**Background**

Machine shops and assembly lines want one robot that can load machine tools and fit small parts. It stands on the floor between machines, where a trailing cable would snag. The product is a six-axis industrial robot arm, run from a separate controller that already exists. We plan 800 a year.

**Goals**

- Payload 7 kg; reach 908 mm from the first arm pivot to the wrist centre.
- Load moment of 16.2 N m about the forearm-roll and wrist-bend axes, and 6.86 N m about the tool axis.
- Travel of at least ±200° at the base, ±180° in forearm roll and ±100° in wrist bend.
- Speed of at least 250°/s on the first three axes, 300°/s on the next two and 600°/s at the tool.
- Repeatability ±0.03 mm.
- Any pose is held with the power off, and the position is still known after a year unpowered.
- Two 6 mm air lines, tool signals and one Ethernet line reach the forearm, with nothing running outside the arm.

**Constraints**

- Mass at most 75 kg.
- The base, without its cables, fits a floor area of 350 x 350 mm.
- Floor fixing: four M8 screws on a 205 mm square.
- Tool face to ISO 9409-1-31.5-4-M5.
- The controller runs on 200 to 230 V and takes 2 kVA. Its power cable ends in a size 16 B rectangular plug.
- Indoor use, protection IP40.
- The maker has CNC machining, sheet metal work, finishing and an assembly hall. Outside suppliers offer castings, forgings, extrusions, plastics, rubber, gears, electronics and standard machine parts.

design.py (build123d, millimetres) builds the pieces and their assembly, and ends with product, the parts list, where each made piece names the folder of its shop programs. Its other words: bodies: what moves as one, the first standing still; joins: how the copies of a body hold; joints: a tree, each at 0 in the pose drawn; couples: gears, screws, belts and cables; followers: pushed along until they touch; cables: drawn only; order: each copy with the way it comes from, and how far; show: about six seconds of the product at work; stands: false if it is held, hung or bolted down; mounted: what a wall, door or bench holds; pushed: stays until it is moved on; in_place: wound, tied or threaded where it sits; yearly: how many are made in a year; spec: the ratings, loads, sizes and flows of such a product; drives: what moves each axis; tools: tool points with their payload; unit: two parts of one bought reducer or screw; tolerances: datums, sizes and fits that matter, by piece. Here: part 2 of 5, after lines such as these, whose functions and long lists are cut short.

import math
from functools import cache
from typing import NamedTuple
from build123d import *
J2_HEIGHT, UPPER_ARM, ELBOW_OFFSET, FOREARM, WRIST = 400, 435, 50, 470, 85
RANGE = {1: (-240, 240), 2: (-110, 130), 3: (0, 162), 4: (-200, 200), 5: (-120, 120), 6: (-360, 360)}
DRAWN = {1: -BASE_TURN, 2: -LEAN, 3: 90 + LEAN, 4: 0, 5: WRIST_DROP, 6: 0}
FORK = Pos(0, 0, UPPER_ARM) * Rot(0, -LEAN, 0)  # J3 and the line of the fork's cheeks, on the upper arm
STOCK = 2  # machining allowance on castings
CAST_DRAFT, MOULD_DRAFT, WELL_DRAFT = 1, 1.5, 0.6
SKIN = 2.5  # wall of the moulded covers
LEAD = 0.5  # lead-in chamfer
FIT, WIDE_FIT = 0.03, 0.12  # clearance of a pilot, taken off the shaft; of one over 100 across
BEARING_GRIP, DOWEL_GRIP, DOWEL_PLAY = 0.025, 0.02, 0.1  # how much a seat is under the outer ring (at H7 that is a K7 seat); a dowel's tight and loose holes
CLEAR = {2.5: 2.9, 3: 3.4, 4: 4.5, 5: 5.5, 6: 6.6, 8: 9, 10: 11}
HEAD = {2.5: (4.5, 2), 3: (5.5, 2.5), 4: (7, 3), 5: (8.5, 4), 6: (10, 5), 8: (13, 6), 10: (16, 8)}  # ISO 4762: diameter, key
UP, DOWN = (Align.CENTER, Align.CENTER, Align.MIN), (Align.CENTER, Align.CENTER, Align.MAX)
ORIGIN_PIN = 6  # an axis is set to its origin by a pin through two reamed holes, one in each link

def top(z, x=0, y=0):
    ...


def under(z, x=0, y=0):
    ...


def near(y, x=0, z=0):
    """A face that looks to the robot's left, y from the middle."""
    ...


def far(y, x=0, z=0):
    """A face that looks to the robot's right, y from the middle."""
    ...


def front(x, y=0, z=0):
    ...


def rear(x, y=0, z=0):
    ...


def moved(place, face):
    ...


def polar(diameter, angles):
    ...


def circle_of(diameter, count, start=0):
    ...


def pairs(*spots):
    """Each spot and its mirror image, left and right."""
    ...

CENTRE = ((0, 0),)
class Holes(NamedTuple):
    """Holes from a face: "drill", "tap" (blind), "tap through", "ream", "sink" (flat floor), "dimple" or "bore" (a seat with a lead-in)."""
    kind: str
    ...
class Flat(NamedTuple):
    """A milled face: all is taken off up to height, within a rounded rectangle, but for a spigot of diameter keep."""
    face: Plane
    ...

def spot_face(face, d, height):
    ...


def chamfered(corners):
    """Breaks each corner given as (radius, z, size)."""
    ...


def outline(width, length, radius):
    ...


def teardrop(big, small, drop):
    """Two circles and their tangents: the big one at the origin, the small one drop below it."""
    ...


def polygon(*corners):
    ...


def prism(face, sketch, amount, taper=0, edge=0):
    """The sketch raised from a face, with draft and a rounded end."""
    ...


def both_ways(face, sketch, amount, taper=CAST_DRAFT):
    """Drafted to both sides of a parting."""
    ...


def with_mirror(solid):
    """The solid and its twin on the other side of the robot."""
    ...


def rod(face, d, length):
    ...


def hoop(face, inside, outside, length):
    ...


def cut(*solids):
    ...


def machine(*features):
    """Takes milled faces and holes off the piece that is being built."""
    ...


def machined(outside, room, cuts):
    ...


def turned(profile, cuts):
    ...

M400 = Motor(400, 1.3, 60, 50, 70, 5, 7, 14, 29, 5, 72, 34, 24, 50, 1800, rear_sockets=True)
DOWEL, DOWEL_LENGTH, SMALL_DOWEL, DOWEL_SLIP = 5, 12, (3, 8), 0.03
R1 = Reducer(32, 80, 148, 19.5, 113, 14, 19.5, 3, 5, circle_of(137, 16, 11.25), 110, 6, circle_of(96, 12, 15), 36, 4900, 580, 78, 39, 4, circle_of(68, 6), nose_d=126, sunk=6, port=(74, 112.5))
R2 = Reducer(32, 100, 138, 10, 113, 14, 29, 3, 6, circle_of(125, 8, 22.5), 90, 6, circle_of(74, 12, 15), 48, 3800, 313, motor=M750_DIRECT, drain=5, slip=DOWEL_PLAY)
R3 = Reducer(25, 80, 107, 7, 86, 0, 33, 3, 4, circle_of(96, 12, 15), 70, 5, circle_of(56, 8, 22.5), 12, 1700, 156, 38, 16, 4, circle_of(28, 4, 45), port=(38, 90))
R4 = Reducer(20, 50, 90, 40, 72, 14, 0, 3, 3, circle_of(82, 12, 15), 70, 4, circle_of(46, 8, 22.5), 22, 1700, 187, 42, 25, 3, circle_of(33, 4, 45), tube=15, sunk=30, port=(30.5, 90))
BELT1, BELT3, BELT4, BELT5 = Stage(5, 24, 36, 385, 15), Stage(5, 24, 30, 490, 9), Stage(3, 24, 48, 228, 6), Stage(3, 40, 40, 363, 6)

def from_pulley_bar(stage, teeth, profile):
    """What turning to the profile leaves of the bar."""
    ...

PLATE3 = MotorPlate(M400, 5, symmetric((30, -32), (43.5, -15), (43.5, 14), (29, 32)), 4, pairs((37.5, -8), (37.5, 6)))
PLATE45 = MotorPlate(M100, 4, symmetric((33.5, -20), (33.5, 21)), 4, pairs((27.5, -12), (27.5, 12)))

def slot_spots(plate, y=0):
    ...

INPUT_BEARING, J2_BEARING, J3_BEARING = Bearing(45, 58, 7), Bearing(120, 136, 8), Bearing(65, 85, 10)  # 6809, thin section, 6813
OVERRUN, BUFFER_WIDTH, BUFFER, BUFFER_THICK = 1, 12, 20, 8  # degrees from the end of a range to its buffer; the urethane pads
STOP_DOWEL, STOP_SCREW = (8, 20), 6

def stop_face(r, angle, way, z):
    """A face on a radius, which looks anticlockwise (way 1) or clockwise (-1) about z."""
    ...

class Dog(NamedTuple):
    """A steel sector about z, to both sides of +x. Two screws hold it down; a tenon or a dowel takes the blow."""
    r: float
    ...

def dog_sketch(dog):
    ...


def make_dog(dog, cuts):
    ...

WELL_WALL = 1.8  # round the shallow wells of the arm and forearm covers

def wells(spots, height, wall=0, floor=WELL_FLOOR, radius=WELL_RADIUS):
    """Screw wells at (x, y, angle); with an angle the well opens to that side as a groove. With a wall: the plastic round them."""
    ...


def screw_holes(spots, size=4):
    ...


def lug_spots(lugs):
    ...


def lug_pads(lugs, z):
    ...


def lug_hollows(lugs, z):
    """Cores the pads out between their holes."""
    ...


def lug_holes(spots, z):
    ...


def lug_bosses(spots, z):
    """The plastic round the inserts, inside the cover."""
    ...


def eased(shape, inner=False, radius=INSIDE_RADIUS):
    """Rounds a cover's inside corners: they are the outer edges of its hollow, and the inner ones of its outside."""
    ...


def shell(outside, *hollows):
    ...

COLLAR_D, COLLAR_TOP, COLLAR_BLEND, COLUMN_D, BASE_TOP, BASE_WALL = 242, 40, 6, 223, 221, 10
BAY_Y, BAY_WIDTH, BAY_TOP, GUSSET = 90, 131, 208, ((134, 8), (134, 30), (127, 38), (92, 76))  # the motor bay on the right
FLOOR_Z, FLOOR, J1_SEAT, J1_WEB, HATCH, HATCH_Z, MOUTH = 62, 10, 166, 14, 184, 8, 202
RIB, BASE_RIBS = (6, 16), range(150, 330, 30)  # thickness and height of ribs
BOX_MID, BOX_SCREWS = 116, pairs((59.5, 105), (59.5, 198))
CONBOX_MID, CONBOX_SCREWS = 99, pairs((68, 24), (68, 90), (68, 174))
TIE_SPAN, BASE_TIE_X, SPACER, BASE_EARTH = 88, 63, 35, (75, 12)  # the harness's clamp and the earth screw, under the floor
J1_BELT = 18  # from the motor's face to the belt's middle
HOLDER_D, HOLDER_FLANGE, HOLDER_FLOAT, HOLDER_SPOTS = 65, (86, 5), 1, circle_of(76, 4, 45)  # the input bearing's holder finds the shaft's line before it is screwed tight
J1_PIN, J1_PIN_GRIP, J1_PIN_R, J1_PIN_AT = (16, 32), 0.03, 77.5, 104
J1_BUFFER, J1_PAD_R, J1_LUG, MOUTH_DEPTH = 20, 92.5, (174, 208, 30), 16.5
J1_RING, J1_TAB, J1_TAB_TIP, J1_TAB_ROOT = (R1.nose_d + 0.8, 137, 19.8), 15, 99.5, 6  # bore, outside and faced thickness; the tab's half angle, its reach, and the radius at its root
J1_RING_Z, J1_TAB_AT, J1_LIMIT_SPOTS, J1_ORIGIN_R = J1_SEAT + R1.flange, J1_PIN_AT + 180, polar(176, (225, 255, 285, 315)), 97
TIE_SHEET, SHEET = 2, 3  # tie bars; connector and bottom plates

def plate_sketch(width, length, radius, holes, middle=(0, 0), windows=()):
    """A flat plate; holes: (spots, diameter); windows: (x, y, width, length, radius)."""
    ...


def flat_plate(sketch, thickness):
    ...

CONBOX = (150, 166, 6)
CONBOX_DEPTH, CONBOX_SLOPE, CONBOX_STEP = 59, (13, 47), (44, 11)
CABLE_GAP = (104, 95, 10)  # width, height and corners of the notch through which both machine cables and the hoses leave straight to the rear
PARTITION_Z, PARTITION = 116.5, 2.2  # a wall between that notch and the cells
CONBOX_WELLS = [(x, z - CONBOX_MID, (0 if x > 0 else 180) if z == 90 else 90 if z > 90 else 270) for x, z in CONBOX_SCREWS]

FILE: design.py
def conbox_body(inset):
    width, height, _ = CONBOX
    high, deep, below = height / 2 - inset, CONBOX_DEPTH - inset, -1 if inset else 0
    lean = math.tan(math.radians(MOULD_DRAFT))
    with BuildPart() as body:
        with BuildSketch(rear(-width / 2)) as side:
            add(polygon((-high + below * lean, below), (high - below * lean, below), (high - CONBOX_SLOPE[0] * lean, CONBOX_SLOPE[0] - inset * 0.4), (high - CONBOX_SLOPE[1] + inset * 0.6, deep),
                        (CONBOX_STEP[1] - high + 2, deep), (CONBOX_STEP[1] - high, CONBOX_STEP[0] - inset), (CONBOX_STEP[0] * lean - high, CONBOX_STEP[0] - inset)))
            fillet(side.vertices().filter_by(lambda v: v.Y > 1 and not (v.X < 0 and abs(v.X - CONBOX_STEP[1] + high) < 0.1)), 4.5 - inset)
        extrude(amount=width)
        add(prism(top(below), outline(width - 2 * inset, 2 * height, 0), CONBOX_DEPTH + 5, MOULD_DRAFT), mode=Mode.INTERSECT)
    return body.part


@cache
def connector_cover_outside():
    return shell(conbox_body(0), *wells(CONBOX_WELLS, CONBOX_DEPTH + 1))


def cable_notch(height):
    return prism(top(-1, 0, -CONBOX[1] / 2), outline(CABLE_GAP[0] + 6, 2 * CABLE_GAP[1] + 6, CABLE_GAP[2]), height + 1, 3)


def make_connector_cover():
    partition = prism(under(CONBOX_DEPTH - 1, 0, PARTITION_Z - CONBOX_MID), outline(CONBOX[0], PARTITION, 0), CONBOX_DEPTH - 2, 0.5)
    room = eased(conbox_body(SKIN) - [*wells(CONBOX_WELLS, CONBOX_DEPTH + 1, SKIN), partition])
    return shell(connector_cover_outside(), room, *screw_holes(CONBOX_WELLS), cable_notch(CONBOX_DEPTH + 1))


BOX, BOX_DEPTH, BOX_CROWN, BOX_EDGE = (131, 192, 6), 78, 128, 5
BOX_WELLS = [(x, z - BOX_MID, 0 if x > 0 else 180) for x, z in BOX_SCREWS]


def box_body(inset):
    with BuildPart() as body:
        add(prism(top(-1 if inset else 0), outline(BOX[0] - 2 * inset, BOX[1] - 2 * inset, BOX[2] - inset), BOX_DEPTH + 5, 1))
        add(rod(far(-BOX[1], 0, BOX_DEPTH - BOX_CROWN), 2 * (BOX_CROWN - inset), 2 * BOX[1]), mode=Mode.INTERSECT)
        fillet(body.faces().sort_by(Axis.Z)[-1].edges(), BOX_EDGE - inset)
    return body.part


@cache
def motor_cover_outside():
    return shell(box_body(0), *wells(BOX_WELLS, BOX_DEPTH))


def motor_cover_notches():
    """For the column and the gussets."""
    column = rod(far(BAY_TOP - BOX_MID - 1, 0, -BAY_Y), DRUM_D + 2, 60)
    knee, crest = [(z - BOX_MID + 1, y - BAY_Y + 1) for y, z in GUSSET[1:3]]
    step = GUSSET[3][1] - BOX_MID + 0.5  # just over the milled end of the cover's seat
    return column, prism(rear(-BOX[0]), polygon((-BOX[1], -1), (step + 0.3, -1), (step, GUSSET[3][0] - BAY_Y + 1.5), crest, knee, (-BOX[1], knee[1] + 5)), 2 * BOX[0])


def make_motor_cover():
    room = eased(box_body(SKIN) - wells(BOX_WELLS, BOX_DEPTH, SKIN))
    return shell(motor_cover_outside(), room, *screw_holes(BOX_WELLS), *motor_cover_notches())


# J1 input shaft and pulley, output flange and cable tube, drawn at their heights in the base
J1_HUB, J1_OUT, SHOULDER_FOOT = J1_SEAT + R1.hub, J1_SEAT + R1.out, BASE_TOP + 1
SHAFT_BORE, SHAFT_END, SHAFT_FLANGE, PULLEY1_SPOTS = 34, FLOOR_Z - 3, 6, circle_of(39.5, 6)
PULLEY1_Z = FLOOR_Z - J1_BELT - BELT1.width / 2 - 0.5
PULLEY1_TOP = PULLEY1_Z + BELT1.width + 1
INPUT_SHAFT = chamfered([(SHAFT_BORE / 2, J1_HUB - 2.5), (R1.spigot / 2, J1_HUB - 2.5), (R1.spigot / 2, J1_HUB, LEAD), (R1.hub_d / 2, J1_HUB, LEAD), (R1.hub_d / 2, J1_HUB - SHAFT_FLANGE), (INPUT_BEARING.bore / 2 + 1, J1_HUB - SHAFT_FLANGE),
                         (INPUT_BEARING.bore / 2 + 1, FLOOR_Z + INPUT_BEARING.width), (INPUT_BEARING.bore / 2 + 0.005, FLOOR_Z + INPUT_BEARING.width), (INPUT_BEARING.bore / 2 + 0.005, SHAFT_END, LEAD), (SHAFT_BORE / 2, SHAFT_END)])
INPUT_SHAFT_CUTS = {"Hub screw holes": Holes("drill", top(J1_HUB), R1.hub_spots, CLEAR[R1.hub_screw], SHAFT_FLANGE), "Pulley threads": Holes("tap", under(SHAFT_END), PULLEY1_SPOTS, 3, 8)}
PULLEY1 = chamfered([(SHAFT_BORE / 2, SHAFT_END), (INPUT_BEARING.bore / 2 + FIT, SHAFT_END), (INPUT_BEARING.bore / 2 + FIT, FLOOR_Z - 0.1, LEAD), (25, FLOOR_Z - 0.1), (25, PULLEY1_TOP), (BELT1.blank(BELT1.driven), PULLEY1_TOP), (BELT1.blank(BELT1.driven), PULLEY1_Z), (SHAFT_BORE / 2, PULLEY1_Z, LEAD)])
PULLEY1_CUTS = {"Screw holes": Holes("drill", under(PULLEY1_Z), PULLEY1_SPOTS, CLEAR[3], SHAFT_END - PULLEY1_Z)}
BEARING_HOLDER = chamfered([(INPUT_BEARING.outside / 2 + 0.01, FLOOR_Z + FLOOR - 2, LEAD), (HOLDER_D / 2, FLOOR_Z + FLOOR - 2, LEAD), (HOLDER_D / 2, FLOOR_Z), (HOLDER_FLANGE[0] / 2, FLOOR_Z),
                            (HOLDER_FLANGE[0] / 2, FLOOR_Z - HOLDER_FLANGE[1], LEAD), (INPUT_BEARING.outside / 2 + 0.01, FLOOR_Z - HOLDER_FLANGE[1], LEAD)])
BEARING_HOLDER_CUTS = {"Screw holes": Holes("drill", under(FLOOR_Z - HOLDER_FLANGE[1]), HOLDER_SPOTS, CLEAR[4], HOLDER_FLANGE[1])}
TUBE_D, TUBE_WALL, TUBE_END, TUBE_SEAT, TUBE_GRIP, TUBE_MOUTH = 32, 1.5, 30, 31.5, 0.04, 0.8  # pressed into the output flange, with both mouths eased for the harness
CABLE_TUBE = chamfered([(TUBE_D / 2 - TUBE_WALL, SHOULDER_FOOT, 0.3), ((TUBE_SEAT + TUBE_GRIP) / 2, SHOULDER_FOOT, 0.3), ((TUBE_SEAT + TUBE_GRIP) / 2, J1_OUT - 2), (TUBE_D / 2, J1_OUT - 2),
                        (TUBE_D / 2, TUBE_END), (TUBE_D / 2 - TUBE_WALL, TUBE_END, TUBE_MOUTH)])
SHOULDER_PILOT, SHOULDER_BOLTS, SHOULDER_DOWEL, ORIGIN_NOTCH = 120, pairs((64, 62), (64, -62)), ((0, -84),), 10
OUTPUT_FLANGE = chamfered([(TUBE_D / 2 - TUBE_WALL, SHOULDER_FOOT), (TUBE_D / 2 - TUBE_WALL, SHOULDER_FOOT + 3, 1.5), ((SHOULDER_PILOT - WIDE_FIT) / 2, SHOULDER_FOOT + 3, LEAD), ((SHOULDER_PILOT - WIDE_FIT) / 2, SHOULDER_FOOT), (MOUTH / 2 - 2, SHOULDER_FOOT, LEAD),
                           (MOUTH / 2 - 2, J1_OUT - 2, LEAD), (R1.output_d / 2, J1_OUT - 2, LEAD), (R1.output_d / 2, J1_OUT), (TUBE_SEAT / 2, J1_OUT, LEAD), (TUBE_SEAT / 2, SHOULDER_FOOT)])
OUTPUT_FLANGE_CUTS = {
    "Output screw holes": Holes("drill", top(SHOULDER_FOOT + 3), R1.output_spots, CLEAR[R1.output_screw], SHOULDER_FOOT + 3 - J1_OUT),
    "Shoulder threads": Holes("tap through", top(SHOULDER_FOOT), SHOULDER_BOLTS, 10, SHOULDER_FOOT + 2 - J1_OUT),
    "Dowel hole": Holes("ream", top(SHOULDER_FOOT), SHOULDER_DOWEL, DOWEL - DOWEL_GRIP, SHOULDER_FOOT + 2 - J1_OUT),
    "Output dowel hole": R1.dowel_hole(top(SHOULDER_FOOT + 3), SHOULDER_FOOT + 3 - J1_OUT),
    "Stop pin hole": Holes("ream", top(SHOULDER_FOOT), polar(2 * J1_PIN_R, [J1_PIN_AT]), J1_PIN[0] - J1_PIN_GRIP, SHOULDER_FOOT + 2 - J1_OUT),
    "Origin pin notch": Flat(top(J1_OUT - 2.5, -J1_ORIGIN_R - ORIGIN_NOTCH / 2), 2 * ORIGIN_NOTCH, ORIGIN_NOTCH, ORIGIN_NOTCH / 2, SHOULDER_FOOT + 2.5 - J1_OUT),
}


def make_j1_input_shaft():
    return turned(INPUT_SHAFT, INPUT_SHAFT_CUTS)


def make_j1_input_pulley():
    with BuildPart() as pulley:
        add(from_pulley_bar(BELT1, BELT1.driven, PULLEY1))
        machine(*PULLEY1_CUTS.values())
    return pulley.part


def make_j1_output_flange():
    return turned(OUTPUT_FLANGE, OUTPUT_FLANGE_CUTS)


def make_input_bearing_holder():
    return turned(BEARING_HOLDER, BEARING_HOLDER_CUTS)


def make_j1_cable_tube():
    return turned(CABLE_TUBE, {})


def stop_ring_sketch(bore):
    """Its tab points to +x, and is a wedge, whose sides lie flat on the pads."""
    apex = J1_BUFFER / 2 / math.sin(math.radians(J1_TAB))
    with BuildSketch() as sketch:
        with Locations((apex, 0)):
            add(polygon((0, 0), *polar(2 * J1_TAB_TIP, (-J1_TAB, J1_TAB))))
        Circle(J1_TAB_TIP, mode=Mode.INTERSECT)
        Circle(J1_RING[1] / 2)
        fillet(sketch.vertices().filter_by(lambda v: abs(v.Y) > 1).sort_by(Axis.X)[:2], J1_TAB_ROOT)
        fillet(sketch.vertices().filter_by(lambda v: abs(v.Y) > 1).sort_by(Axis.X)[-2:], 0.8)
        Circle(bore / 2, mode=Mode.SUBTRACT)
    return sketch.sketch


def make_j1_stop_ring():
    return flat_plate(stop_ring_sketch(J1_RING[0]), J1_RING[2])


# The harness is clamped before J1, between J1 and J2, and between J2 and J3: two rubber-lined bars are screwed down onto sleeves
TIE_BAR, TIE_SCREWS, TIE_POST, CLAMP_SLEEVE = (TIE_SPAN + 12, 14, 3), pairs((TIE_SPAN / 2, 0)), 12, (4.3, 7, 8)
CLAMP_MID, CLAMP_TOP = TIE_SHEET + CLAMP_SLEEVE[2] / 2, 2 * TIE_SHEET + CLAMP_SLEEVE[2]


def tie_bar_sketch():
    return plate_sketch(*TIE_BAR, [(TIE_SCREWS, CLEAR[4])])


@cache
def make_tie_bar():
    return flat_plate(tie_bar_sketch(), TIE_SHEET)


def tie_posts(seat, height, spots=TIE_SCREWS):
    return [rod(moved(seat.location, under(STOCK, x, y)), TIE_POST, height + STOCK) for x, y in spots]


def tie_cuts(seat, kind, depth, spots=TIE_SCREWS):
    return {"Tie bar seats": Holes("sink", seat.offset(STOCK), spots, TIE_POST + 2, STOCK), "Tie bar threads": Holes(kind, seat, spots, 4, depth)}


SPACER_STUD, SPACER_THREAD, TERMINAL = 8, 10, (8, 0.8, 14, 4)  # the ring terminal: ring, thickness, reach, barrel


@cache
def make_spacer():
    """M4 hexagon spacer; its stud points down from z = 0."""
    with BuildPart() as spacer:
        with BuildSketch():
            RegularPolygon(3.5, 6, major_radius=False, rotation=30)
        extrude(amount=SPACER)
        Cylinder(2, SPACER_STUD, align=DOWN)
        machine(Holes("sink", top(SPACER), CENTRE, 4, SPACER_THREAD))
    return spacer.part


@cache
def make_ring_terminal():
    """Its barrel points to +y."""
    ring, thick, reach, barrel = TERMINAL
    with BuildPart() as terminal:
        with BuildSketch():
            Circle(ring / 2)
            Rectangle(barrel, reach / 2 + 1, align=(Align.CENTER, Align.MIN))
            Circle(2.15, mode=Mode.SUBTRACT)
        extrude(amount=thick)
        add(rod(far(reach / 2, 0, barrel / 2 + 0.2), barrel, reach / 2))
    return terminal.part


# ================================================================ shoulder, and J2
WALL, RIM_WALL = 8, 6  # loaded walls, and the rims round the pockets
DRUM_D, DECK, DECK_SEAT, DRUM_FLOOR, BOLT_SEAT = 216, ((-110, 244), (-41, 289), (0, 290.5), (110, 241)), 287.5, 12, 238
CHEEK_IN, CHEEK_OUT, CHEEK, CHEEK_DROP = 80, 126.5, (95, 60), 101
BLOCK_X, BLOCK_Y, BLOCK_Z, BLOCK_ROUND, TRANSPORT_HOLES = 73, 115.5, (248, 311), 7, pairs((90, 293), (105, 293))
CAP_PAD_Z, CAP_SCREWS, CAP_FOOT_Z, CAP_FOOT_Y = 497, pairs((13, 98)), 240.6, 121  # seats of the covers
J2_BORE, J2_PLATE_D, J2_PLATE_SPOTS, J2_NEAR_SEAT, J2_FAR_SEAT = 140, 170, circle_of(156, 8, 22.5), 90, 110
DECK_WALL, DECK_ROOM_END = (9, 9, 11, 12), 88  # upright under each corner, the deck thickens toward its risers at the rear, where the room under it ends blunt
DECK_PLATE, DECK_MID, DECK_SHEET, DECK_SCREWS = (48, 112, 6), -18, 1.5, pairs((18, 50), (18, -50))
HUB_FACE, J2_SEAT, J2_ORIGIN = 77, 70, polar(156, [225])  # the upper arm's hub; the pin that sets it upright goes in under the left cover
# The J2 stop: a padded dog, keyed into a notch in the hub's face, runs onto two lugs in the right cheek. It is screwed on through two holes in that cheek
J2_DOG, J2_DOG_AT, DOG_ACCESS, J2_LUG = Dog(77.5, 14, 28, 17, 10.5), 135, 11, 25
DOG_NOTCH, DOG_NOTCH_R, TENON_PLAY = (32, 40, 6.5), 75, 0.1  # length, width and corners of the notch, which opens into the reducer's seat; its middle
J2_PAD_Y = J2_SEAT + J2_DOG.height - BUFFER / 2
J2_LUG_FACES = [moved(far(0, 0, J2_HEIGHT).location, stop_face(J2_DOG.r, J2_DOG_AT + DRAWN[2] - end - way * (OVERRUN + J2_DOG.half), way, J2_PAD_Y)).offset(-BUFFER_THICK) for end, way in zip(RANGE[2], (-1, 1))]
SHOULDER_TIE, SHOULDER_EARTH = near(110, 0, 300), (-52, 20)

SHOULDER_CUTS = {
    "Foot": spot_face(under(SHOULDER_FOOT), 240, STOCK),
    "Pilot": Holes("bore", under(SHOULDER_FOOT), CENTRE, SHOULDER_PILOT, DRUM_FLOOR),
    "Bolt holes": Holes("drill", under(SHOULDER_FOOT), SHOULDER_BOLTS, CLEAR[10], BOLT_SEAT - SHOULDER_FOOT),
    "Dowel hole": Holes("ream", under(SHOULDER_FOOT), SHOULDER_DOWEL, DOWEL + DOWEL_PLAY, DRUM_FLOOR),
    "J1 origin pin hole": Holes("ream", under(SHOULDER_FOOT), ((J1_ORIGIN_R, 0),), ORIGIN_PIN, 34),
    "Cover foot, left": Flat(under(CAP_FOOT_Z, 0, -CAP_FOOT_Y - 3), 24, 20, 5, 4),
    "Cover foot, right": Flat(under(CAP_FOOT_Z, 0, CAP_FOOT_Y + 3), 24, 20, 5, 4),
    "Cover foot threads": Holes("tap through", under(CAP_FOOT_Z), ((0, -CAP_FOOT_Y), (0, CAP_FOOT_Y)), 4, 9),
    "Cover pad, left": Flat(top(CAP_PAD_Z, 0, -94), 70, 30, 9, 3),
    "Cover pad, right": Flat(top(CAP_PAD_Z, 0, 94), 70, 30, 9, 3),
    "Cover pad threads": Holes("tap through", top(CAP_PAD_Z), CAP_SCREWS + tuple((x, -y) for x, y in CAP_SCREWS), 4, 13),
    "Deck plate seat": Flat(top(DECK_SEAT, DECK_MID), DECK_PLATE[0] + 14, DECK_PLATE[1] + 6, 9, 4),
    "Deck plate threads": Holes("tap through", top(DECK_SEAT, DECK_MID), DECK_SCREWS, 4, 12),
    "Bolt counterbores": Holes("sink", top(DECK_SEAT), SHOULDER_BOLTS, 20, DECK_SEAT - BOLT_SEAT),
    "Left rim": Flat(near(CHEEK_OUT, 0, 360), 300, 300, 0, STOCK),
    "Stub seat": spot_face(near(J2_NEAR_SEAT, 0, J2_HEIGHT), J2_PLATE_D + 2, STOCK),
    "Stub pilot": Holes("bore", near(J2_NEAR_SEAT, 0, J2_HEIGHT), CENTRE, J2_BORE, J2_NEAR_SEAT - CHEEK_IN),
    "Stub threads": Holes("tap through", near(J2_NEAR_SEAT, 0, J2_HEIGHT), J2_PLATE_SPOTS, 6, J2_NEAR_SEAT - CHEEK_IN),
    "J2 origin pin hole": Holes("ream", near(J2_NEAR_SEAT, 0, J2_HEIGHT), J2_ORIGIN, ORIGIN_PIN, J2_NEAR_SEAT - CHEEK_IN + 1),
    "Lug hole": Holes("drill", near(BLOCK_Y), ((BLOCK_X - BLOCK_ROUND, BLOCK_Z[0] + 9),), 6, 6),
    **tie_cuts(SHOULDER_TIE, "tap", 10, (*TIE_SCREWS, SHOULDER_EARTH)),
    "Right rim": Flat(far(CHEEK_OUT, 0, 360), 300, 300, 0, STOCK),
    "Output plate seat": spot_face(far(J2_FAR_SEAT, 0, J2_HEIGHT), J2_PLATE_D + 2, STOCK),
    "Output plate pilot": Holes("bore", far(J2_FAR_SEAT, 0, J2_HEIGHT), CENTRE, J2_BORE, 10),
    "Output plate threads": Holes("tap through", far(J2_FAR_SEAT, 0, J2_HEIGHT), J2_PLATE_SPOTS, 6, 10),
    "Dog access holes": Holes("drill", far(J2_FAR_SEAT, 0, J2_HEIGHT), J2_DOG.screws(J2_DOG_AT), DOG_ACCESS, 10),
    "Transport threads": Holes("tap through", front(-BLOCK_X), TRANSPORT_HOLES, 6, 12),
}


def bow(half, reach, way, z0, z1):
    """A slab about y = 0 whose sides have draft from the parting x = 0: way 1 widens it (a gap), -1 narrows it."""
    end = half + way * reach * math.tan(math.radians(CAST_DRAFT))
    return prism(top(z0), polygon((0, -half), (reach, -end), (reach, end), (0, half), (-reach, end), (-reach, -end)), z1 - z0)


def under_deck(d, z, drops=(0,) * len(DECK)):
    roof = [(x, high - drop) for (x, high), drop in zip(DECK, drops)]
    return rod(top(z), d, 100) & prism(near(-DRUM_D), polygon((DECK[0][0], 200), (DECK[-1][0], 200), *roof[::-1]), 2 * DRUM_D)


@cache
def shoulder_outside():
    middle, (x, z) = sum(BLOCK_Z) / 2, (BLOCK_X - BLOCK_ROUND + 0.1, BLOCK_Z[0] + BLOCK_ROUND + 1)
    heel = prism(far(0, x + BLOCK_ROUND, z - BLOCK_ROUND), outline(2 * BLOCK_ROUND, 2 * BLOCK_ROUND, 0), CHEEK_OUT) - rod(far(0, x, z), 2 * BLOCK_ROUND, CHEEK_OUT)  # rounds the rear lug
    with BuildPart() as shoulder:
        add(with_mirror(prism(near(CHEEK_IN, 0, J2_HEIGHT), teardrop(*CHEEK, CHEEK_DROP), CHEEK_OUT + STOCK - CHEEK_IN, MOULD_DRAFT)))
        add(with_mirror(both_ways(rear(0, BLOCK_Y - 22, middle), outline(44, BLOCK_Z[1] - BLOCK_Z[0], 2), BLOCK_X) - heel))
        add(with_mirror(both_ways(rear(0, 94, CAP_PAD_Z + STOCK - 5), outline(20, 10, 0), 21, 1)))
        add(with_mirror(both_ways(rear(0, CAP_FOOT_Y + 1, CAP_FOOT_Z + 2), outline(12, 8, 0), 6, 1)))
        cut(bow(CHEEK_IN, 120, 1, 200, 520))
        add(under_deck(DRUM_D, SHOULDER_FOOT - STOCK))
    return shoulder.part


@cache
def shoulder_room():
    floor, inner = SHOULDER_FOOT + DRUM_FLOOR, teardrop(CHEEK[0] - RIM_WALL - 1.3, CHEEK[1] - RIM_WALL - 1.3, CHEEK_DROP)
    pocket = prism(near(CHEEK_IN + WALL + 1, 0, J2_HEIGHT), inner, 65) + prism(rear(11 - BLOCK_X, WALL + 10.5 - BLOCK_Y, sum(BLOCK_Z) / 2), outline(21, BLOCK_Z[1] - BLOCK_Z[0] - 2 * WALL, 4), 2 * BLOCK_X - 22)
    ribs = [prism(near(CHEEK_IN, x, SHOULDER_TIE.origin.Z + TIE_POST), outline(TIE_POST, 2 * TIE_POST, 0), J2_NEAR_SEAT + STOCK - CHEEK_IN) for x, _ in TIE_SCREWS]  # they feed the posts from the stub's seat
    heel = prism(rear(DECK_ROOM_END, 0, floor), outline(DRUM_D, 2 * DRUM_FLOOR, 0), DRUM_D / 2 - DECK_ROOM_END)
    with BuildPart() as room:
        add(under_deck(DRUM_D - 2 * WALL, floor, DECK_WALL) - [heel, rod(top(floor, -J1_ORIGIN_R), 14, 80), *[rod(top(floor, x, y), 32, 80) for x, y in SHOULDER_BOLTS]])
        add(with_mirror(under_deck(DRUM_D + 40, BLOCK_Z[0] + WALL, DECK_WALL) & prism(top(floor, 0, CHEEK_IN + 7), outline(112, 12, 0), 60)))
        add(rod(under(floor + 1), SHOULDER_PILOT - 6, 40))
        add(prism(top(DECK_SEAT - 15, DECK_MID), outline(DECK_PLATE[0] - 18, DECK_PLATE[1] - 26, 8), 20))
        add(pocket - [rod(near(CHEEK_IN, 0, J2_HEIGHT), J2_PLATE_D + 10, J2_NEAR_SEAT + STOCK - CHEEK_IN), *tie_posts(SHOULDER_TIE, 25, (*TIE_SCREWS, SHOULDER_EARTH)), *ribs])
        add(pocket.mirror(Plane.XZ) - rod(far(CHEEK_IN, 0, J2_HEIGHT), J2_PLATE_D + 16, J2_FAR_SEAT + STOCK - CHEEK_IN))
        add(with_mirror(rod(near(CHEEK_IN - 1, 0, J2_HEIGHT), J2_BORE - 6, 50)))
        band = hoop(far(CHEEK_IN, 0, J2_HEIGHT), J2_BORE + 3, J2_PLATE_D + 10, J2_FAR_SEAT - CHEEK_IN)
        add(rod(far(CHEEK_IN - 1, 0, J2_HEIGHT), J2_PLATE_D + 3, J2_FAR_SEAT - 8 - CHEEK_IN) - [band & prism(face, outline(40, 60, 0), -J2_LUG) for face in J2_LUG_FACES])
    return room.part


def make_shoulder():
    return machined(shoulder_outside(), shoulder_room(), SHOULDER_CUTS)


def deck_plate_sketch():
    return plate_sketch(*DECK_PLATE, [(DECK_SCREWS, CLEAR[4])])


def make_deck_plate():
    return flat_plate(deck_plate_sketch(), DECK_SHEET)


CAP_Y, CAP, CAP_EDGE, CAP_PAD, CAP_LUGS = CHEEK_IN, (98.5, 63.5), 3.5, (53, 40), ((0, 77, 0), (0, -84, 0))
CAP_DEPTH = CHEEK_OUT + SKIN - CAP_Y
CAP_TOP, CAP_FOOT, CAP_SOLE = CAP_PAD_Z - J2_HEIGHT, CAP_FOOT_Z - J2_HEIGHT, 4.05

CAP_CUTS = {
    "Top screw holes": Holes("drill", far(CAP_TOP + SKIN + 0.3), tuple((x, y - CAP_Y) for x, y in CAP_SCREWS), CLEAR[4], SKIN + 0.5),
    "Bottom screw hole": Holes("drill", near(CAP_SOLE + 0.2 - CAP_FOOT), ((0, CAP_FOOT_Y - CAP_Y),), CLEAR[4], CAP_SOLE + 0.2),
}


def cap_pad(inset):
    """The raised pad on top; its inside meets the casting's pad."""
    rise = (104 - CAP_Y + bool(inset)) * math.tan(math.radians(WELL_DRAFT))
    return prism(top(-bool(inset), 0, CAP_TOP + SKIN - inset + rise - 10), outline(CAP_PAD[0] - 2 * inset, 20, 3 - inset * 0.8), CAP_PAD[1] - inset + bool(inset), WELL_DRAFT)


@cache
def shoulder_cover_outside():
    with BuildPart() as cover:
        add(prism(top(0), teardrop(*CAP, CHEEK_DROP), CAP_DEPTH, MOULD_DRAFT, CAP_EDGE))
        add([cap_pad(0), *lug_pads(CAP_LUGS, CAP_DEPTH)])
        cut(*lug_holes(lug_spots(CAP_LUGS), CAP_DEPTH))
    return cover.part


def skirt_notch():
    """For the drum and the transport blocks."""
    return prism(rear(-2 * CAP[0]), polygon((-250, -1), (BLOCK_Z[1] + 3 - J2_HEIGHT, -1), (BLOCK_Z[1] + 1 - J2_HEIGHT, BLOCK_Y + 0.5 - CAP_Y), (-250, BLOCK_Y + 0.5 - CAP_Y)), 4 * CAP[0])


def shoulder_cover_moulding():
    room = prism(top(-1), teardrop(CAP[0] - SKIN, CAP[1] - SKIN, CHEEK_DROP), CAP_DEPTH - SKIN + 1, MOULD_DRAFT, CAP_EDGE - SKIN) + cap_pad(SKIN)
    room -= prism(under(CAP_DEPTH - SKIN, 0, CAP_FOOT - 5), outline(40, 10, 0), 15, WELL_DRAFT)
    room -= lug_bosses(lug_spots(CAP_LUGS), CAP_DEPTH)
    return shell(shoulder_cover_outside(), room, skirt_notch(), *lug_hollows(CAP_LUGS, CAP_DEPTH))


@cache
def make_shoulder_cover():
    with BuildPart() as cover:
        add(shoulder_cover_moulding())
        machine(*CAP_CUTS.values())
    return cover.part


STUB_PLAY, JOURNAL_PLAY, STUB_FLOAT = 0.5, 0.02, 1.5  # a stub finds its line in the bearing before its screws are tightened, and the inner ring floats on it


def stub_profile(bearing, flange_d, flange, pilot, reach):
    """A hollow support stub: the flange seats on z = 0, the journal ends reach below it"""
    bore, journal, shoulder, step, spigot = bearing.bore / 2 - 5.5, (bearing.bore - JOURNAL_PLAY) / 2, bearing.bore / 2 + 2.5, bearing.width + STUB_FLOAT - reach, (pilot - STUB_PLAY) / 2
    return chamfered([(bore, flange, 3), (flange_d / 2, flange, LEAD), (flange_d / 2, 0), (spigot, 0), (spigot, -6, LEAD), (shoulder, -6), (shoulder, step), (journal, step), (journal, -reach, LEAD), (bore, -reach, 2)])


J2_PLATE, J2_SPIGOT, J2_STUB_FLANGE = 10, 3, 7
J2_STUB = stub_profile(J2_BEARING, J2_PLATE_D, J2_STUB_FLANGE, J2_BORE, J2_NEAR_SEAT - HUB_FACE + J2_BEARING.width)
J2_STUB_CUTS = {"Screw holes": Holes("drill", top(J2_STUB_FLANGE), J2_PLATE_SPOTS, CLEAR[6], J2_STUB_FLANGE), "Origin pin way": Holes("drill", top(J2_STUB_FLANGE), J2_ORIGIN, CLEAR[8], J2_STUB_FLANGE)}
# The output plate shuts the reducer's oil in (its input runs to 5350 rpm), with an O-ring and a level plug. The drain plug sits in the reducer's output,
# which stands still, at the bottom of the cup. Both plugs have heads, and seat on copper washers
J2_RECESS, O_RING, O_RING_SEAT, OIL_LEVEL, OIL_WASHER = J2_SEAT + R2.out - J2_FAR_SEAT, (54, 2), 1.5, ((0, -16),), (5.2, 9, 1)
OUTPUT_PLATE = chamfered([(0, J2_PLATE), (J2_PLATE_D / 2, J2_PLATE, LEAD), (J2_PLATE_D / 2, 0), ((J2_BORE - WIDE_FIT) / 2, 0), ((J2_BORE - WIDE_FIT) / 2, -J2_SPIGOT, LEAD), (R2.body_d / 2 + 2, -J2_SPIGOT), (R2.body_d / 2 + 2, 0),
                          (R2.output_d / 2, 0, LEAD), (R2.output_d / 2, J2_RECESS), (O_RING[0] / 2 + O_RING[1], J2_RECESS), (O_RING[0] / 2 + O_RING[1], J2_RECESS + O_RING_SEAT), (0, J2_RECESS + O_RING_SEAT)])
OUTPUT_PLATE_CUTS = {
    "Rim holes": Holes("drill", top(J2_PLATE), J2_PLATE_SPOTS, CLEAR[6], J2_PLATE),
    "Output screw holes": Holes("drill", top(J2_PLATE), R2.output_spots, CLEAR[R2.output_screw], J2_PLATE - J2_RECESS),
    "Output dowel hole": R2.dowel_hole(top(J2_PLATE), J2_PLATE - J2_RECESS),
    "Level plug thread": Holes("tap through", top(J2_PLATE), OIL_LEVEL, R2.drain, J2_PLATE - J2_RECESS - O_RING_SEAT),
    "Drain plug way": Holes("drill", top(J2_PLATE), R2.drain_tap.spots, OIL_WASHER[1] + 0.3, J2_PLATE - J2_RECESS),
}
DOG_FACES, DOG_SUNK = [stop_face(J2_DOG.r, way * J2_DOG.half, way, J2_PAD_Y - J2_SEAT) for way in (-1, 1)], 12
DOG_CUTS = {
    "Screw holes": Holes("drill", top(J2_DOG.height), J2_DOG.screws(), CLEAR[STOP_SCREW], J2_DOG.height),
    "Counterbores": Holes("sink", top(J2_DOG.height), J2_DOG.screws(), HEAD[STOP_SCREW][0] + 0.5, DOG_SUNK),
}
TENON, TENON_HEIGHT, TENON_STEP = DOG_NOTCH[1] - TENON_PLAY, HUB_FACE - J2_SEAT + 0.5, 12
TENON_CUTS = {f"Tenon, {name}": Flat(under(TENON_HEIGHT, DOG_NOTCH_R, side * (TENON + TENON_STEP) / 2), DOG_NOTCH[0], TENON_STEP, 0, TENON_HEIGHT) for name, side in (("left", -1), ("right", 1))}


def make_j2_stop_dog():
    return make_dog(J2_DOG, DOG_CUTS | TENON_CUTS)


def make_o_ring():
    with BuildPart() as seal:
        Torus(sum(O_RING) / 2, O_RING[1] / 2)
    return seal.part


def make_j2_stub():
    return turned(J2_STUB, J2_STUB_CUTS)


def make_j2_output_plate():
    return turned(OUTPUT_PLATE, OUTPUT_PLATE_CUTS)


# ================================================================ upper arm, and J3
HUB_D, DISC_IN, BLEND, TOE = 194, 64.5, 12, 24
SHANK_HALF, SHANK_EDGE, SHANK_FRONT, SHANK_SLOPE, SHANK_REAR, CROTCH, CROTCH_ROUND, CROTCH_BLEND = 76.8, 8, -66, 10, 96, 314, (55, 46), 10
FORK_IN, FORK_OUT, FORK_CHEEK, FORK_DROP = 72, 97.5, (75.3, 54.8), 182
ARM_COVER_SCREWS = pairs((0, 63), (63.5, -18), (51, -133), (0, -226.5))
CHEEK_THREADS = polar(166, (-53, -81))
J3_SEAT, J3_MOTOR_SEAT, J3_BELT, J3_STUB_FLANGE, J3_STUB_SPOTS = 79, 69, 23, 5, circle_of(96, 6)
J3_MOTOR = far(J3_MOTOR_SEAT, 0, -BELT3.centres)


def fork(face):
    return moved(FORK, face)


SHANK_WALL, ARM_TIE, ARM_DOG_AT = 10, fork(near(83, 0, -99)), J2_DOG_AT + DRAWN[2]
FEED_RIB = (66, 24)  # from the J2 reducer's seat to the rear wall, where a riser stands: its start and its width
DOG_SEAT = moved(far(J2_SEAT).location * Rot(0, 0, ARM_DOG_AT), top(0))
# The J3 stop: a steel block on the inside of the right cheek, between two padded lugs in the elbow. Its dowel is tight in the cheek, and slips into a blind hole in the block
J3_DOG, J3_DOG_AT, J3_DOG_SCREW_SEAT, J3_DOG_SEAT = Dog(61.5, 13, 22, 15, 9.5), 10, 80, (80, 31)  # the seat: its diameter, and how far it lies off the axis
J3_ORIGIN_R, J3_ORIGIN_AT, J3_ORIGIN = 62, 135, 90  # the pin goes in under the left cover, with the forearm square to the upper arm

UPPER_CUTS = {
    "Right hub face": spot_face(far(HUB_FACE), HUB_D + 20, STOCK),
    "Reducer seat": spot_face(far(J2_SEAT), R2.flange_d + 2, HUB_FACE - J2_SEAT),
    "Reducer pilot": Holes("bore", far(J2_SEAT), CENTRE, R2.body_d, 17),
    "Reducer threads": Holes("tap", far(J2_SEAT), R2.flange_spots, R2.flange_screw, 12),
    "Dog notch": Flat(moved(DOG_SEAT.location, top(0, DOG_NOTCH_R)), *DOG_NOTCH, HUB_FACE - J2_SEAT),
    "Dog threads": Holes("tap", DOG_SEAT, J2_DOG.screws(), STOP_SCREW, 16),
    "Right rim": Flat(fork(far(FORK_OUT, 0, -80)), 200, 360, 0, STOCK),
    "J3 reducer seat": spot_face(fork(far(J3_SEAT)), R3.flange_d + 3, STOCK),
    "J3 reducer pilot": Holes("bore", fork(far(J3_SEAT)), CENTRE, R3.body_d, J3_SEAT - FORK_IN),
    "J3 reducer threads": Holes("tap through", fork(far(J3_SEAT)), R3.flange_spots, R3.flange_screw, J3_SEAT - FORK_IN),
    "Motor plate seat": Flat(fork(far(J3_MOTOR_SEAT, 0, 1 - BELT3.centres)), 92, 72, 24, 11),
    "Motor plate threads": Holes("tap through", fork(J3_MOTOR), slot_spots(PLATE3), PLATE3.screw, 8),
    "Right cover threads": Holes("tap", fork(far(FORK_OUT)), ARM_COVER_SCREWS, 4, 9),
    "Cheek threads": Holes("tap through", fork(far(J3_SEAT)), CHEEK_THREADS, 3, J3_SEAT - FORK_IN),
    "Stop block seat": spot_face(fork(moved(far(FORK_IN).location, under(0, *polar(2 * J3_DOG_SEAT[1], [J3_DOG_AT])[0]))), J3_DOG_SEAT[0], STOCK + 1),
    "Stop screw seats": Holes("sink", fork(far(J3_DOG_SCREW_SEAT + STOCK)), J3_DOG.screws(J3_DOG_AT), TIE_POST + 2, STOCK),
    "Stop screw holes": Holes("drill", fork(far(J3_DOG_SCREW_SEAT)), J3_DOG.screws(J3_DOG_AT), CLEAR[STOP_SCREW], J3_DOG_SCREW_SEAT - FORK_IN),
    "Stop dowel hole": Holes("ream", fork(far(J3_SEAT + STOCK)), J3_DOG.dowel(J3_DOG_AT), STOP_DOWEL[0] - DOWEL_GRIP, J3_SEAT + STOCK - FORK_IN),
    "Left hub face": spot_face(near(HUB_FACE), HUB_D + 20, STOCK),
    "Support bearing seat": Holes("bore", near(HUB_FACE), CENTRE, J2_BEARING.seat, J2_BEARING.width),
    "Inner ring relief": Holes("sink", near(HUB_FACE - J2_BEARING.width), CENTRE, J2_BEARING.outside - 5, STUB_FLOAT),
    "Left rim": Flat(fork(near(FORK_OUT, 0, -80)), 200, 360, 0, STOCK),
    "Stub seat": spot_face(fork(near(J3_SEAT)), R3.flange_d + 3, STOCK),
    "Stub pilot": Holes("bore", fork(near(J3_SEAT)), CENTRE, R3.body_d, J3_SEAT - FORK_IN),
    "Stub threads": Holes("tap through", fork(near(J3_SEAT)), J3_STUB_SPOTS, 4, J3_SEAT - FORK_IN),
    "Left cover threads": Holes("tap", fork(near(FORK_OUT)), ARM_COVER_SCREWS, 4, 9),
    "J2 origin pin hole": Holes("ream", near(HUB_FACE), J2_ORIGIN, ORIGIN_PIN, 6),
    "J3 origin pin hole": Holes("ream", fork(near(J3_SEAT)), polar(2 * J3_ORIGIN_R, [J3_ORIGIN_AT]), ORIGIN_PIN, J3_SEAT - FORK_IN),
    **tie_cuts(ARM_TIE, "tap through", 11),
}


def shank_front(z, inset=0):
    return SHANK_FRONT + inset + z * math.tan(math.radians(SHANK_SLOPE)), z


def shank_sketch(inset):
    with BuildSketch() as sketch:
        add(polygon(shank_front(0, inset), (SHANK_REAR - inset, 0), (SHANK_REAR - inset, CROTCH - inset), shank_front(CROTCH - inset, inset)))
        for k in (0, 1):
            fillet(sketch.vertices().filter_by(lambda v: v.Y > CROTCH - inset - 0.1).sort_by(Axis.X)[-k], CROTCH_ROUND[k] - inset)
    return sketch.sketch


def scoop():
    """The hollow between the hub's discs, where the shank's front runs down to a round toe."""
    with BuildPart() as hollow:
        with BuildSketch(near(-100)) as side:
            add(polygon(shank_front(130), (-160, 130), (-160, -130), (-30, -130), shank_front(-52)))
            fillet(side.vertices().sort_by_distance((*shank_front(-52), 0))[0], TOE)
        extrude(amount=200)
        add(prism(top(-140), polygon((0, -DISC_IN + 1.5), (0, DISC_IN - 1.5), (-170, DISC_IN + 2), (-170, -DISC_IN - 2)), 280), mode=Mode.INTERSECT)
        fillet(hollow.edges().filter_by(lambda e: abs(e.center().Y) > 60 and e.center().X > -90 and abs(e.center().Z) < 120), BLEND)
    return hollow.part


def crotch():
    """Blends the shank's crown into the fork's cheeks."""
    with BuildPart() as gap:
        add(prism(near(-FORK_IN - 0.01, 0, UPPER_ARM), outline(400, 500, 0), 2 * FORK_IN + 0.02))
        cut(prism(near(-FORK_OUT), shank_sketch(0.05), 2 * FORK_OUT))
        fillet(gap.edges().filter_by(lambda e: abs(e.center().Y) > 70 and abs(e.center().X) < 110 and 200 < e.center().Z < CROTCH + 1), CROTCH_BLEND)
    return prism(fork(near(-FORK_IN - 1)), teardrop(FORK_CHEEK[0] - 1, FORK_CHEEK[1] - 1, FORK_DROP), 2 * FORK_IN + 2) - gap.part


@cache
def upper_arm_outside():
    shank = prism(near(-SHANK_HALF), shank_sketch(0), 2 * SHANK_HALF)
    shank = shank.fillet(SHANK_EDGE, shank.edges().filter_by(lambda e: abs(e.center().Y) > 70 and e.center().Z > 1))
    with BuildPart() as arm:
        add(rod(near(-HUB_FACE - STOCK), HUB_D, 2 * (HUB_FACE + STOCK)) - scoop())
        add(shank & bow(SHANK_HALF - 0.1, 120, -1, -10, CROTCH + 10))
        add(with_mirror(prism(fork(near(FORK_IN)), teardrop(*FORK_CHEEK, FORK_DROP), FORK_OUT + STOCK - FORK_IN, MOULD_DRAFT)))
        add(crotch())
        add(prism(fork(moved(far(FORK_IN - STOCK).location * Rot(0, 0, J3_DOG_AT), top(0))), dog_sketch(J3_DOG), STOCK))
    return arm.part


@cache
def upper_arm_room():
    inside, motor = SHANK_HALF - SHANK_WALL - 0.8, fork(far(0, 0, -FORK_DROP))
    belly = rod(near(-inside), HUB_D - 2 * SHANK_WALL - 2, 2 * inside)
    belly &= prism(near(-inside), polygon(shank_front(10, SHANK_WALL), shank_front(-50, SHANK_WALL), (-20, -130), (130, -130), (130, 10)), 2 * inside)
    pocket = prism(fork(near(FORK_IN + WALL - 1)), teardrop(FORK_CHEEK[0] - RIM_WALL, FORK_CHEEK[1] - RIM_WALL, FORK_DROP), 45)
    pocket -= [rod(fork(near(FORK_IN)), R3.flange_d + 7, J3_SEAT + STOCK - FORK_IN), *[rod(fork(near(FORK_IN, x, z)), 13, FORK_OUT + STOCK - FORK_IN) for x, z in ARM_COVER_SCREWS]]
    stop_bosses = tie_posts(fork(far(J3_DOG_SCREW_SEAT)), 5, J3_DOG.screws(J3_DOG_AT))
    with BuildPart() as room:
        add([prism(near(-inside), shank_sketch(SHANK_WALL), 2 * inside), belly])
        cut(rod(far(J2_SEAT - 17), R2.flange_d + 6, 30), rod(near(DISC_IN - 1), J2_BEARING.outside + 14, 30), rod(motor.offset(J3_MOTOR_SEAT - 8), 100, 20))
        cut(prism(moved(DOG_SEAT.location, top(-23, DOG_NOTCH_R)), outline(28, 52, 6), 30), prism(far(J2_SEAT - 17, FEED_RIB[0] + 20), outline(40, FEED_RIB[1], 0), 30))
        cut(*[prism(top(20, SHANK_REAR - SHANK_WALL, y), outline(2 * RIB[1], RIB[0], RIB[0] / 2), 180) for y in (-22, 22)])
        add([rod(far(40), R2.body_d - 6, 60), rod(far(J2_SEAT + STOCK), R2.flange_d - 4, 30), rod(near(40), J2_BEARING.bore - 4, 60), rod(near(HUB_FACE - J2_BEARING.width + 1), J2_BEARING.outside - 6, 30)])
        add([pocket - tie_posts(ARM_TIE, 8), pocket.mirror(Plane.XZ) - stop_bosses, *with_mirror(rod(fork(near(FORK_IN - 1)), R3.body_d - 6, 20))])
        add(prism(fork(J3_MOTOR.offset(-15)), Pos(0, -3.5) * outline(M400.side + 3, M400.side + 11, 8), 30))
        add(prism(fork(J3_MOTOR.offset(STOCK)), Pos(0, 1) * outline(88, 68, 22), 11))
        add(prism(fork(near(inside - 5, 0, -FORK_DROP - 4)), outline(72, 60, 24), 20))
    return room.part


def make_upper_arm():
    return machined(upper_arm_outside(), upper_arm_room(), UPPER_CUTS)


ARM_COVER, ARM_COVER_DEPTH, ARM_COVER_FLOOR, ARM_LUGS = (74.2, 53.7), 4.5, 2.3, ((0, 46, 0), (-47.8, -99, 95.5), (47.8, -99, 84.5))
ARM_WELLS = [(x, z, None) for x, z in ARM_COVER_SCREWS]


@cache
def arm_cover_outside():
    with BuildPart() as cover:
        add(prism(top(0), teardrop(*ARM_COVER, FORK_DROP), ARM_COVER_DEPTH, 3, 2.6))
        add(lug_pads(ARM_LUGS, ARM_COVER_DEPTH))
        cut(*wells(ARM_WELLS, ARM_COVER_DEPTH + 1, floor=ARM_COVER_FLOOR, radius=0), *lug_holes(lug_spots(ARM_LUGS), ARM_COVER_DEPTH))
    return cover.part


@cache
def make_arm_cover():
    room = prism(top(-1), teardrop(ARM_COVER[0] - SKIN, ARM_COVER[1] - SKIN, FORK_DROP), ARM_COVER_DEPTH - SKIN + 1, 3) - wells(ARM_WELLS, ARM_COVER_DEPTH, WELL_WALL)
    room -= lug_bosses(lug_spots(ARM_LUGS), ARM_COVER_DEPTH)
    return shell(arm_cover_outside(), room, *screw_holes(ARM_WELLS), *lug_hollows(ARM_LUGS, ARM_COVER_DEPTH))


ELBOW_FACE = 69
J3_STUB = stub_profile(J3_BEARING, R3.flange_d, J3_STUB_FLANGE, R3.body_d, J3_SEAT - ELBOW_FACE + J3_BEARING.width)
J3_STUB_CUTS = {"Screw holes": Holes("drill", top(J3_STUB_FLANGE), J3_STUB_SPOTS, CLEAR[4], J3_STUB_FLANGE)}


J3_DOG_CUTS = {
    "Threads": Holes("tap", top(J3_DOG.height), J3_DOG.screws(), STOP_SCREW, 14),
    "Dowel hole": Holes("ream", top(J3_DOG.height), J3_DOG.dowel(), STOP_DOWEL[0] + DOWEL_SLIP, STOP_DOWEL[1] - J3_SEAT + FORK_IN - 0.5),
}


def make_j3_stop_block():
    return make_dog(J3_DOG, J3_DOG_CUTS)


def make_j3_stub():
    return turned(J3_STUB, J3_STUB_CUTS)


# ================================================================ elbow block, and J4
NECK = (54, 51, 6.5, 6, 13)  # half width, half height, crown of the sides, crown of top and bottom, corner radius
ELBOW_HUB_D, J4_PARTING, BACK_CENTRE, HOOD, HOOD_START = 158, -90, (12, 13), (88.5, 54, 78.5), 7
ORIGIN_LUG, ORIGIN_PIN_R = (14, 11), 63
LID_TILT, LID_AT, LID_SCREWS, LID_WINDOW = 22, 52, pairs((41, 72), (26, -63)), (78, 122, 10)  # the elbow cover's seat
LID = moved(Rot(0, -LID_TILT, 0), rear(LID_AT))
J3_OUT, J3_WEB, J4_SEAT, J4_WALL, SMALL_BELT = J3_SEAT + R3.flange - R3.out, 6, -79, 10, 9.5
J4_HUB = J4_SEAT - R4.hub
J4_MOTOR = front(J4_HUB + (BELT4.width + 1) / 2 + SMALL_BELT, 0, ELBOW_OFFSET - BELT4.centres)
J4_PLATE_SEAT = rear(J4_MOTOR.origin.X - PLATE45.thickness, 0, J4_MOTOR.origin.Z)
J3_LUG, J3_PAD_Y = (24, 26, 14), ELBOW_FACE - 1 - BUFFER / 2  # the stop lugs
J3_LUG_FACES = [moved(far(0).location, stop_face(J3_DOG.r, J3_DOG_AT + end - DRAWN[3] - way * (OVERRUN + J3_DOG.half), way, J3_PAD_Y)).offset(-BUFFER_THICK) for end, way in zip(RANGE[3], (1, -1))]
BUNDLE_D, FINGER, FINGER_X, TIE_X, TIE = 18, 8, (-42, -24), -37, (4.8, 1)  # a cast finger, to which the harness is tied on the J4 axis, clear of the belt
FINGER_Y = (BUNDLE_D + FINGER) / 2
HARNESS_SLEEVE, HARNESS_SLEEVE_X = (17, BUNDLE_D, 100), -26  # a PTFE sleeve, held by the same tie, stands still in the turning steel tube and beyond both its mouths

ELBOW_CUTS = {
    "J4 face": Flat(front(J4_PARTING, 0, 40), 140, 160, 0, STOCK),
    "Reducer seat": spot_face(front(J4_SEAT, 0, ELBOW_OFFSET), R4.flange_d + 2, J4_SEAT - J4_PARTING),
    "Reducer pilot": Holes("bore", front(J4_SEAT, 0, ELBOW_OFFSET), CENTRE, R4.body_d, R4.back + 1),
    "Reducer threads": Holes("tap through", front(J4_SEAT, 0, ELBOW_OFFSET), R4.flange_spots, R4.flange_screw, J4_WALL),
    "Origin pin hole": Holes("ream", front(J4_PARTING, 0, ELBOW_OFFSET), ((0, -ORIGIN_PIN_R),), ORIGIN_PIN, 7),
    "Right face": spot_face(far(ELBOW_FACE), ELBOW_HUB_D + 22, STOCK),
    "Reducer clearance": spot_face(far(J3_OUT + 2), R3.body_d + 2, STOCK),
    "Output pilot": Holes("bore", far(J3_OUT + 2), CENTRE, R3.output_d, 2),
    "Output screw holes": Holes("drill", far(J3_OUT), R3.output_spots, CLEAR[R3.output_screw], J3_WEB),
    "Output dowel hole": R3.dowel_hole(far(J3_OUT), J3_WEB + STOCK),
    "Left face": spot_face(near(ELBOW_FACE), ELBOW_HUB_D + 22, STOCK),
    "Support bearing seat": Holes("bore", near(ELBOW_FACE), CENTRE, J3_BEARING.seat, J3_BEARING.width),
    "J3 origin pin hole": Holes("ream", near(ELBOW_FACE), polar(2 * J3_ORIGIN_R, [J3_ORIGIN_AT + DRAWN[3] - J3_ORIGIN]), ORIGIN_PIN, WALL),
    "Output screw seats": Holes("sink", near(J3_WEB + STOCK - J3_OUT), R3.output_spots, 12, STOCK),
    "Motor plate seats": Holes("sink", J4_PLATE_SEAT.offset(STOCK), slot_spots(PLATE45), 13, STOCK),
    "Motor plate threads": Holes("tap", J4_PLATE_SEAT, slot_spots(PLATE45), 4, 8),
    "Cover seat": Flat(LID, 180, 220, 0, STOCK),
    "Cover threads": Holes("tap", LID, LID_SCREWS, 4, 8),
}


def crowned(width, height, side, crown, corner, inset=0):
    """A square section with crowned sides and round corners, from half sizes."""
    w, h = width - inset, height - inset
    x, y = w - side, h - crown
    with BuildSketch() as sketch:
        with BuildLine():
            ThreePointArc((x, -y), (w, 0), (x, y))
            ThreePointArc((x, y), (0, h), (-x, y))
            ThreePointArc((-x, y), (-w, 0), (-x, -y))
            ThreePointArc((-x, -y), (0, -h), (x, -y))
        make_face()
        fillet(sketch.vertices(), max(corner - inset, 3))
    return sketch.sketch


def elbow_back(inset):
    """The neck's upper half, carried round the rear."""
    x, z = BACK_CENTRE
    with BuildPart() as back:
        with BuildSketch(rear(x, 0, ELBOW_OFFSET)):
            add(crowned(*NECK, inset))
            Rectangle(200, 100, align=(Align.CENTER, Align.MAX), mode=Mode.SUBTRACT)
            Rectangle(2 * (NECK[0] - inset), ELBOW_OFFSET - z, align=(Align.CENTER, Align.MAX))
        revolve(axis=Axis((x, 0, z), (0, 1, 0)), revolution_arc=180)
    return back.part


def elbow_hub(inset, half):
    d = ELBOW_HUB_D - 2 * inset
    return both_ways(near(0), outline(d, d, d / 2), half)


def beyond_lid(offset):
    return prism(LID.offset(offset), outline(400, 400, 0), 200)


def origin_lug(x0, x1, z):
    return both_ways(near(0, (x0 + x1) / 2, z - ORIGIN_PIN_R + 5), outline(abs(x1 - x0), 24, 2), ORIGIN_LUG[0] / 2, 2)


@cache
def elbow_outside():
    wide, from_y, narrow = HOOD
    with BuildPart() as elbow:
        with BuildSketch(moved(Rot(0, HOOD_START, 0), top(0))):
            add(polygon((-60, -ELBOW_FACE), (-narrow, -ELBOW_FACE), (-wide, -from_y), (-wide - 1, 0), (-wide, from_y), (-narrow, ELBOW_FACE), (-60, ELBOW_FACE)))
        revolve(axis=Axis.Y, revolution_arc=90)
        add(elbow_hub(0, ELBOW_FACE + STOCK))
        add(prism(front(BACK_CENTRE[0], 0, ELBOW_OFFSET), crowned(*NECK), BACK_CENTRE[0] - J4_PARTING + STOCK) + elbow_back(0))
        add(origin_lug(J4_PARTING - STOCK, -72, ELBOW_OFFSET))
        cut(beyond_lid(STOCK))
    return elbow.part


@cache
def elbow_room():
    inner, web = ELBOW_HUB_D - 2 * RIM_WALL - 2, J3_OUT - J3_WEB - STOCK
    posts = [prism(J4_PLATE_SEAT.offset(-25), Pos(y, z) * outline(10, 10, 5), 25 + STOCK) for y, z in slot_spots(PLATE45)]
    lugs = [prism(face, outline(*J3_LUG[:2], 0), -J3_LUG[2]) for face in J3_LUG_FACES]
    finger = [rod(rear(FINGER_X[0], FINGER_Y, ELBOW_OFFSET), FINGER, FINGER_X[1] - FINGER_X[0]), prism(far(FINGER_Y - FINGER / 4, FINGER_X[1], ELBOW_OFFSET), outline(10, 14, 4), 40)]
    with BuildPart() as room:
        add(prism(front(BACK_CENTRE[0], 0, ELBOW_OFFSET), crowned(*NECK, RIM_WALL), BACK_CENTRE[0] - J4_SEAT - J4_WALL) + elbow_back(RIM_WALL))
        add(rod(far(WALL - ELBOW_FACE), inner, 2 * ELBOW_FACE - 2 * WALL) - prism(front(J4_SEAT + J4_WALL, 0, ELBOW_OFFSET), outline(200, 92, 0), 20))
        cut(rod(far(web), ELBOW_HUB_D - 3, 50), rod(near(ELBOW_FACE - J3_BEARING.width - 4), J3_BEARING.outside + 14, 20), beyond_lid(-10), *posts, *finger)
        add([rod(near(40), J3_BEARING.outside - 6, 55), rod(far(20), 36, 40), rod(far(J3_OUT + 2 + STOCK), inner - 4, 45) - [beyond_lid(-RIM_WALL), *lugs]])
        add([rod(front(-60, 0, ELBOW_OFFSET), R4.body_d - 6, 50), rod(front(J4_SEAT - STOCK, 0, ELBOW_OFFSET), R4.flange_d - 4, 30)])
        add(prism(LID.offset(-11), Pos(web - LID_WINDOW[0] / 2 + 0.5, 5) * outline(*LID_WINDOW), 30))
    return room.part


def make_elbow_block():
    return machined(elbow_outside(), elbow_room(), ELBOW_CUTS)


def make_cable_tie(size, bundle, finger, drop):
    """About the bundle at the origin, and the finger below it."""
    width, thick = size
    with BuildPart() as tie:
        extrude(teardrop(bundle / 2 + thick, finger / 2 + thick, drop), width / 2, both=True)
        extrude(teardrop(bundle / 2, finger / 2, drop), width / 2, both=True, mode=Mode.SUBTRACT)
    return tie.part


LID_WELLS = [(x, y, 270 if y < 0 else 60 if x > 0 else 120) for x, y in LID_SCREWS]  # the upper grooves run out through the corners


def lid_body(inset):
    home, below = LID.location.inverse(), -1 if inset else 0
    hub = (home * elbow_hub(inset, ELBOW_FACE + 2)) & prism(top(below), outline(2 * (ELBOW_FACE - inset), 300, 0), 70, 2)
    return hub + ((home * elbow_back(inset)) & prism(top(below), outline(300, 300, 0), 70))


@cache
def elbow_cover_outside():
    return shell(eased(lid_body(0), inner=True), *wells(LID_WELLS, 60))


def make_elbow_cover():
    return shell(elbow_cover_outside(), eased(lid_body(SKIN) - wells(LID_WELLS, 60, SKIN)), *screw_holes(LID_WELLS))


# ================================================================ forearm extension, about J4 with x = 0 at the elbow
JOINT_X, J4_GAP, TUBE_SHELL = -270, 1, 6
J4_OUT = J4_SEAT - R4.out
J4_WEB, JOINT_PILOT, JOINT_FLANGE, JOINT_SPOTS, JOINT_DOWEL = 8, 62, 10, circle_of(76, 4, 45), ((0, 38),)
JOINT_SPIGOT, BUSH, BUSH_SEAT, BUSH_SLIT = 3, 5, 4, 1  # the spigot squeezes a slit rubber bush, which holds the harness beyond J4
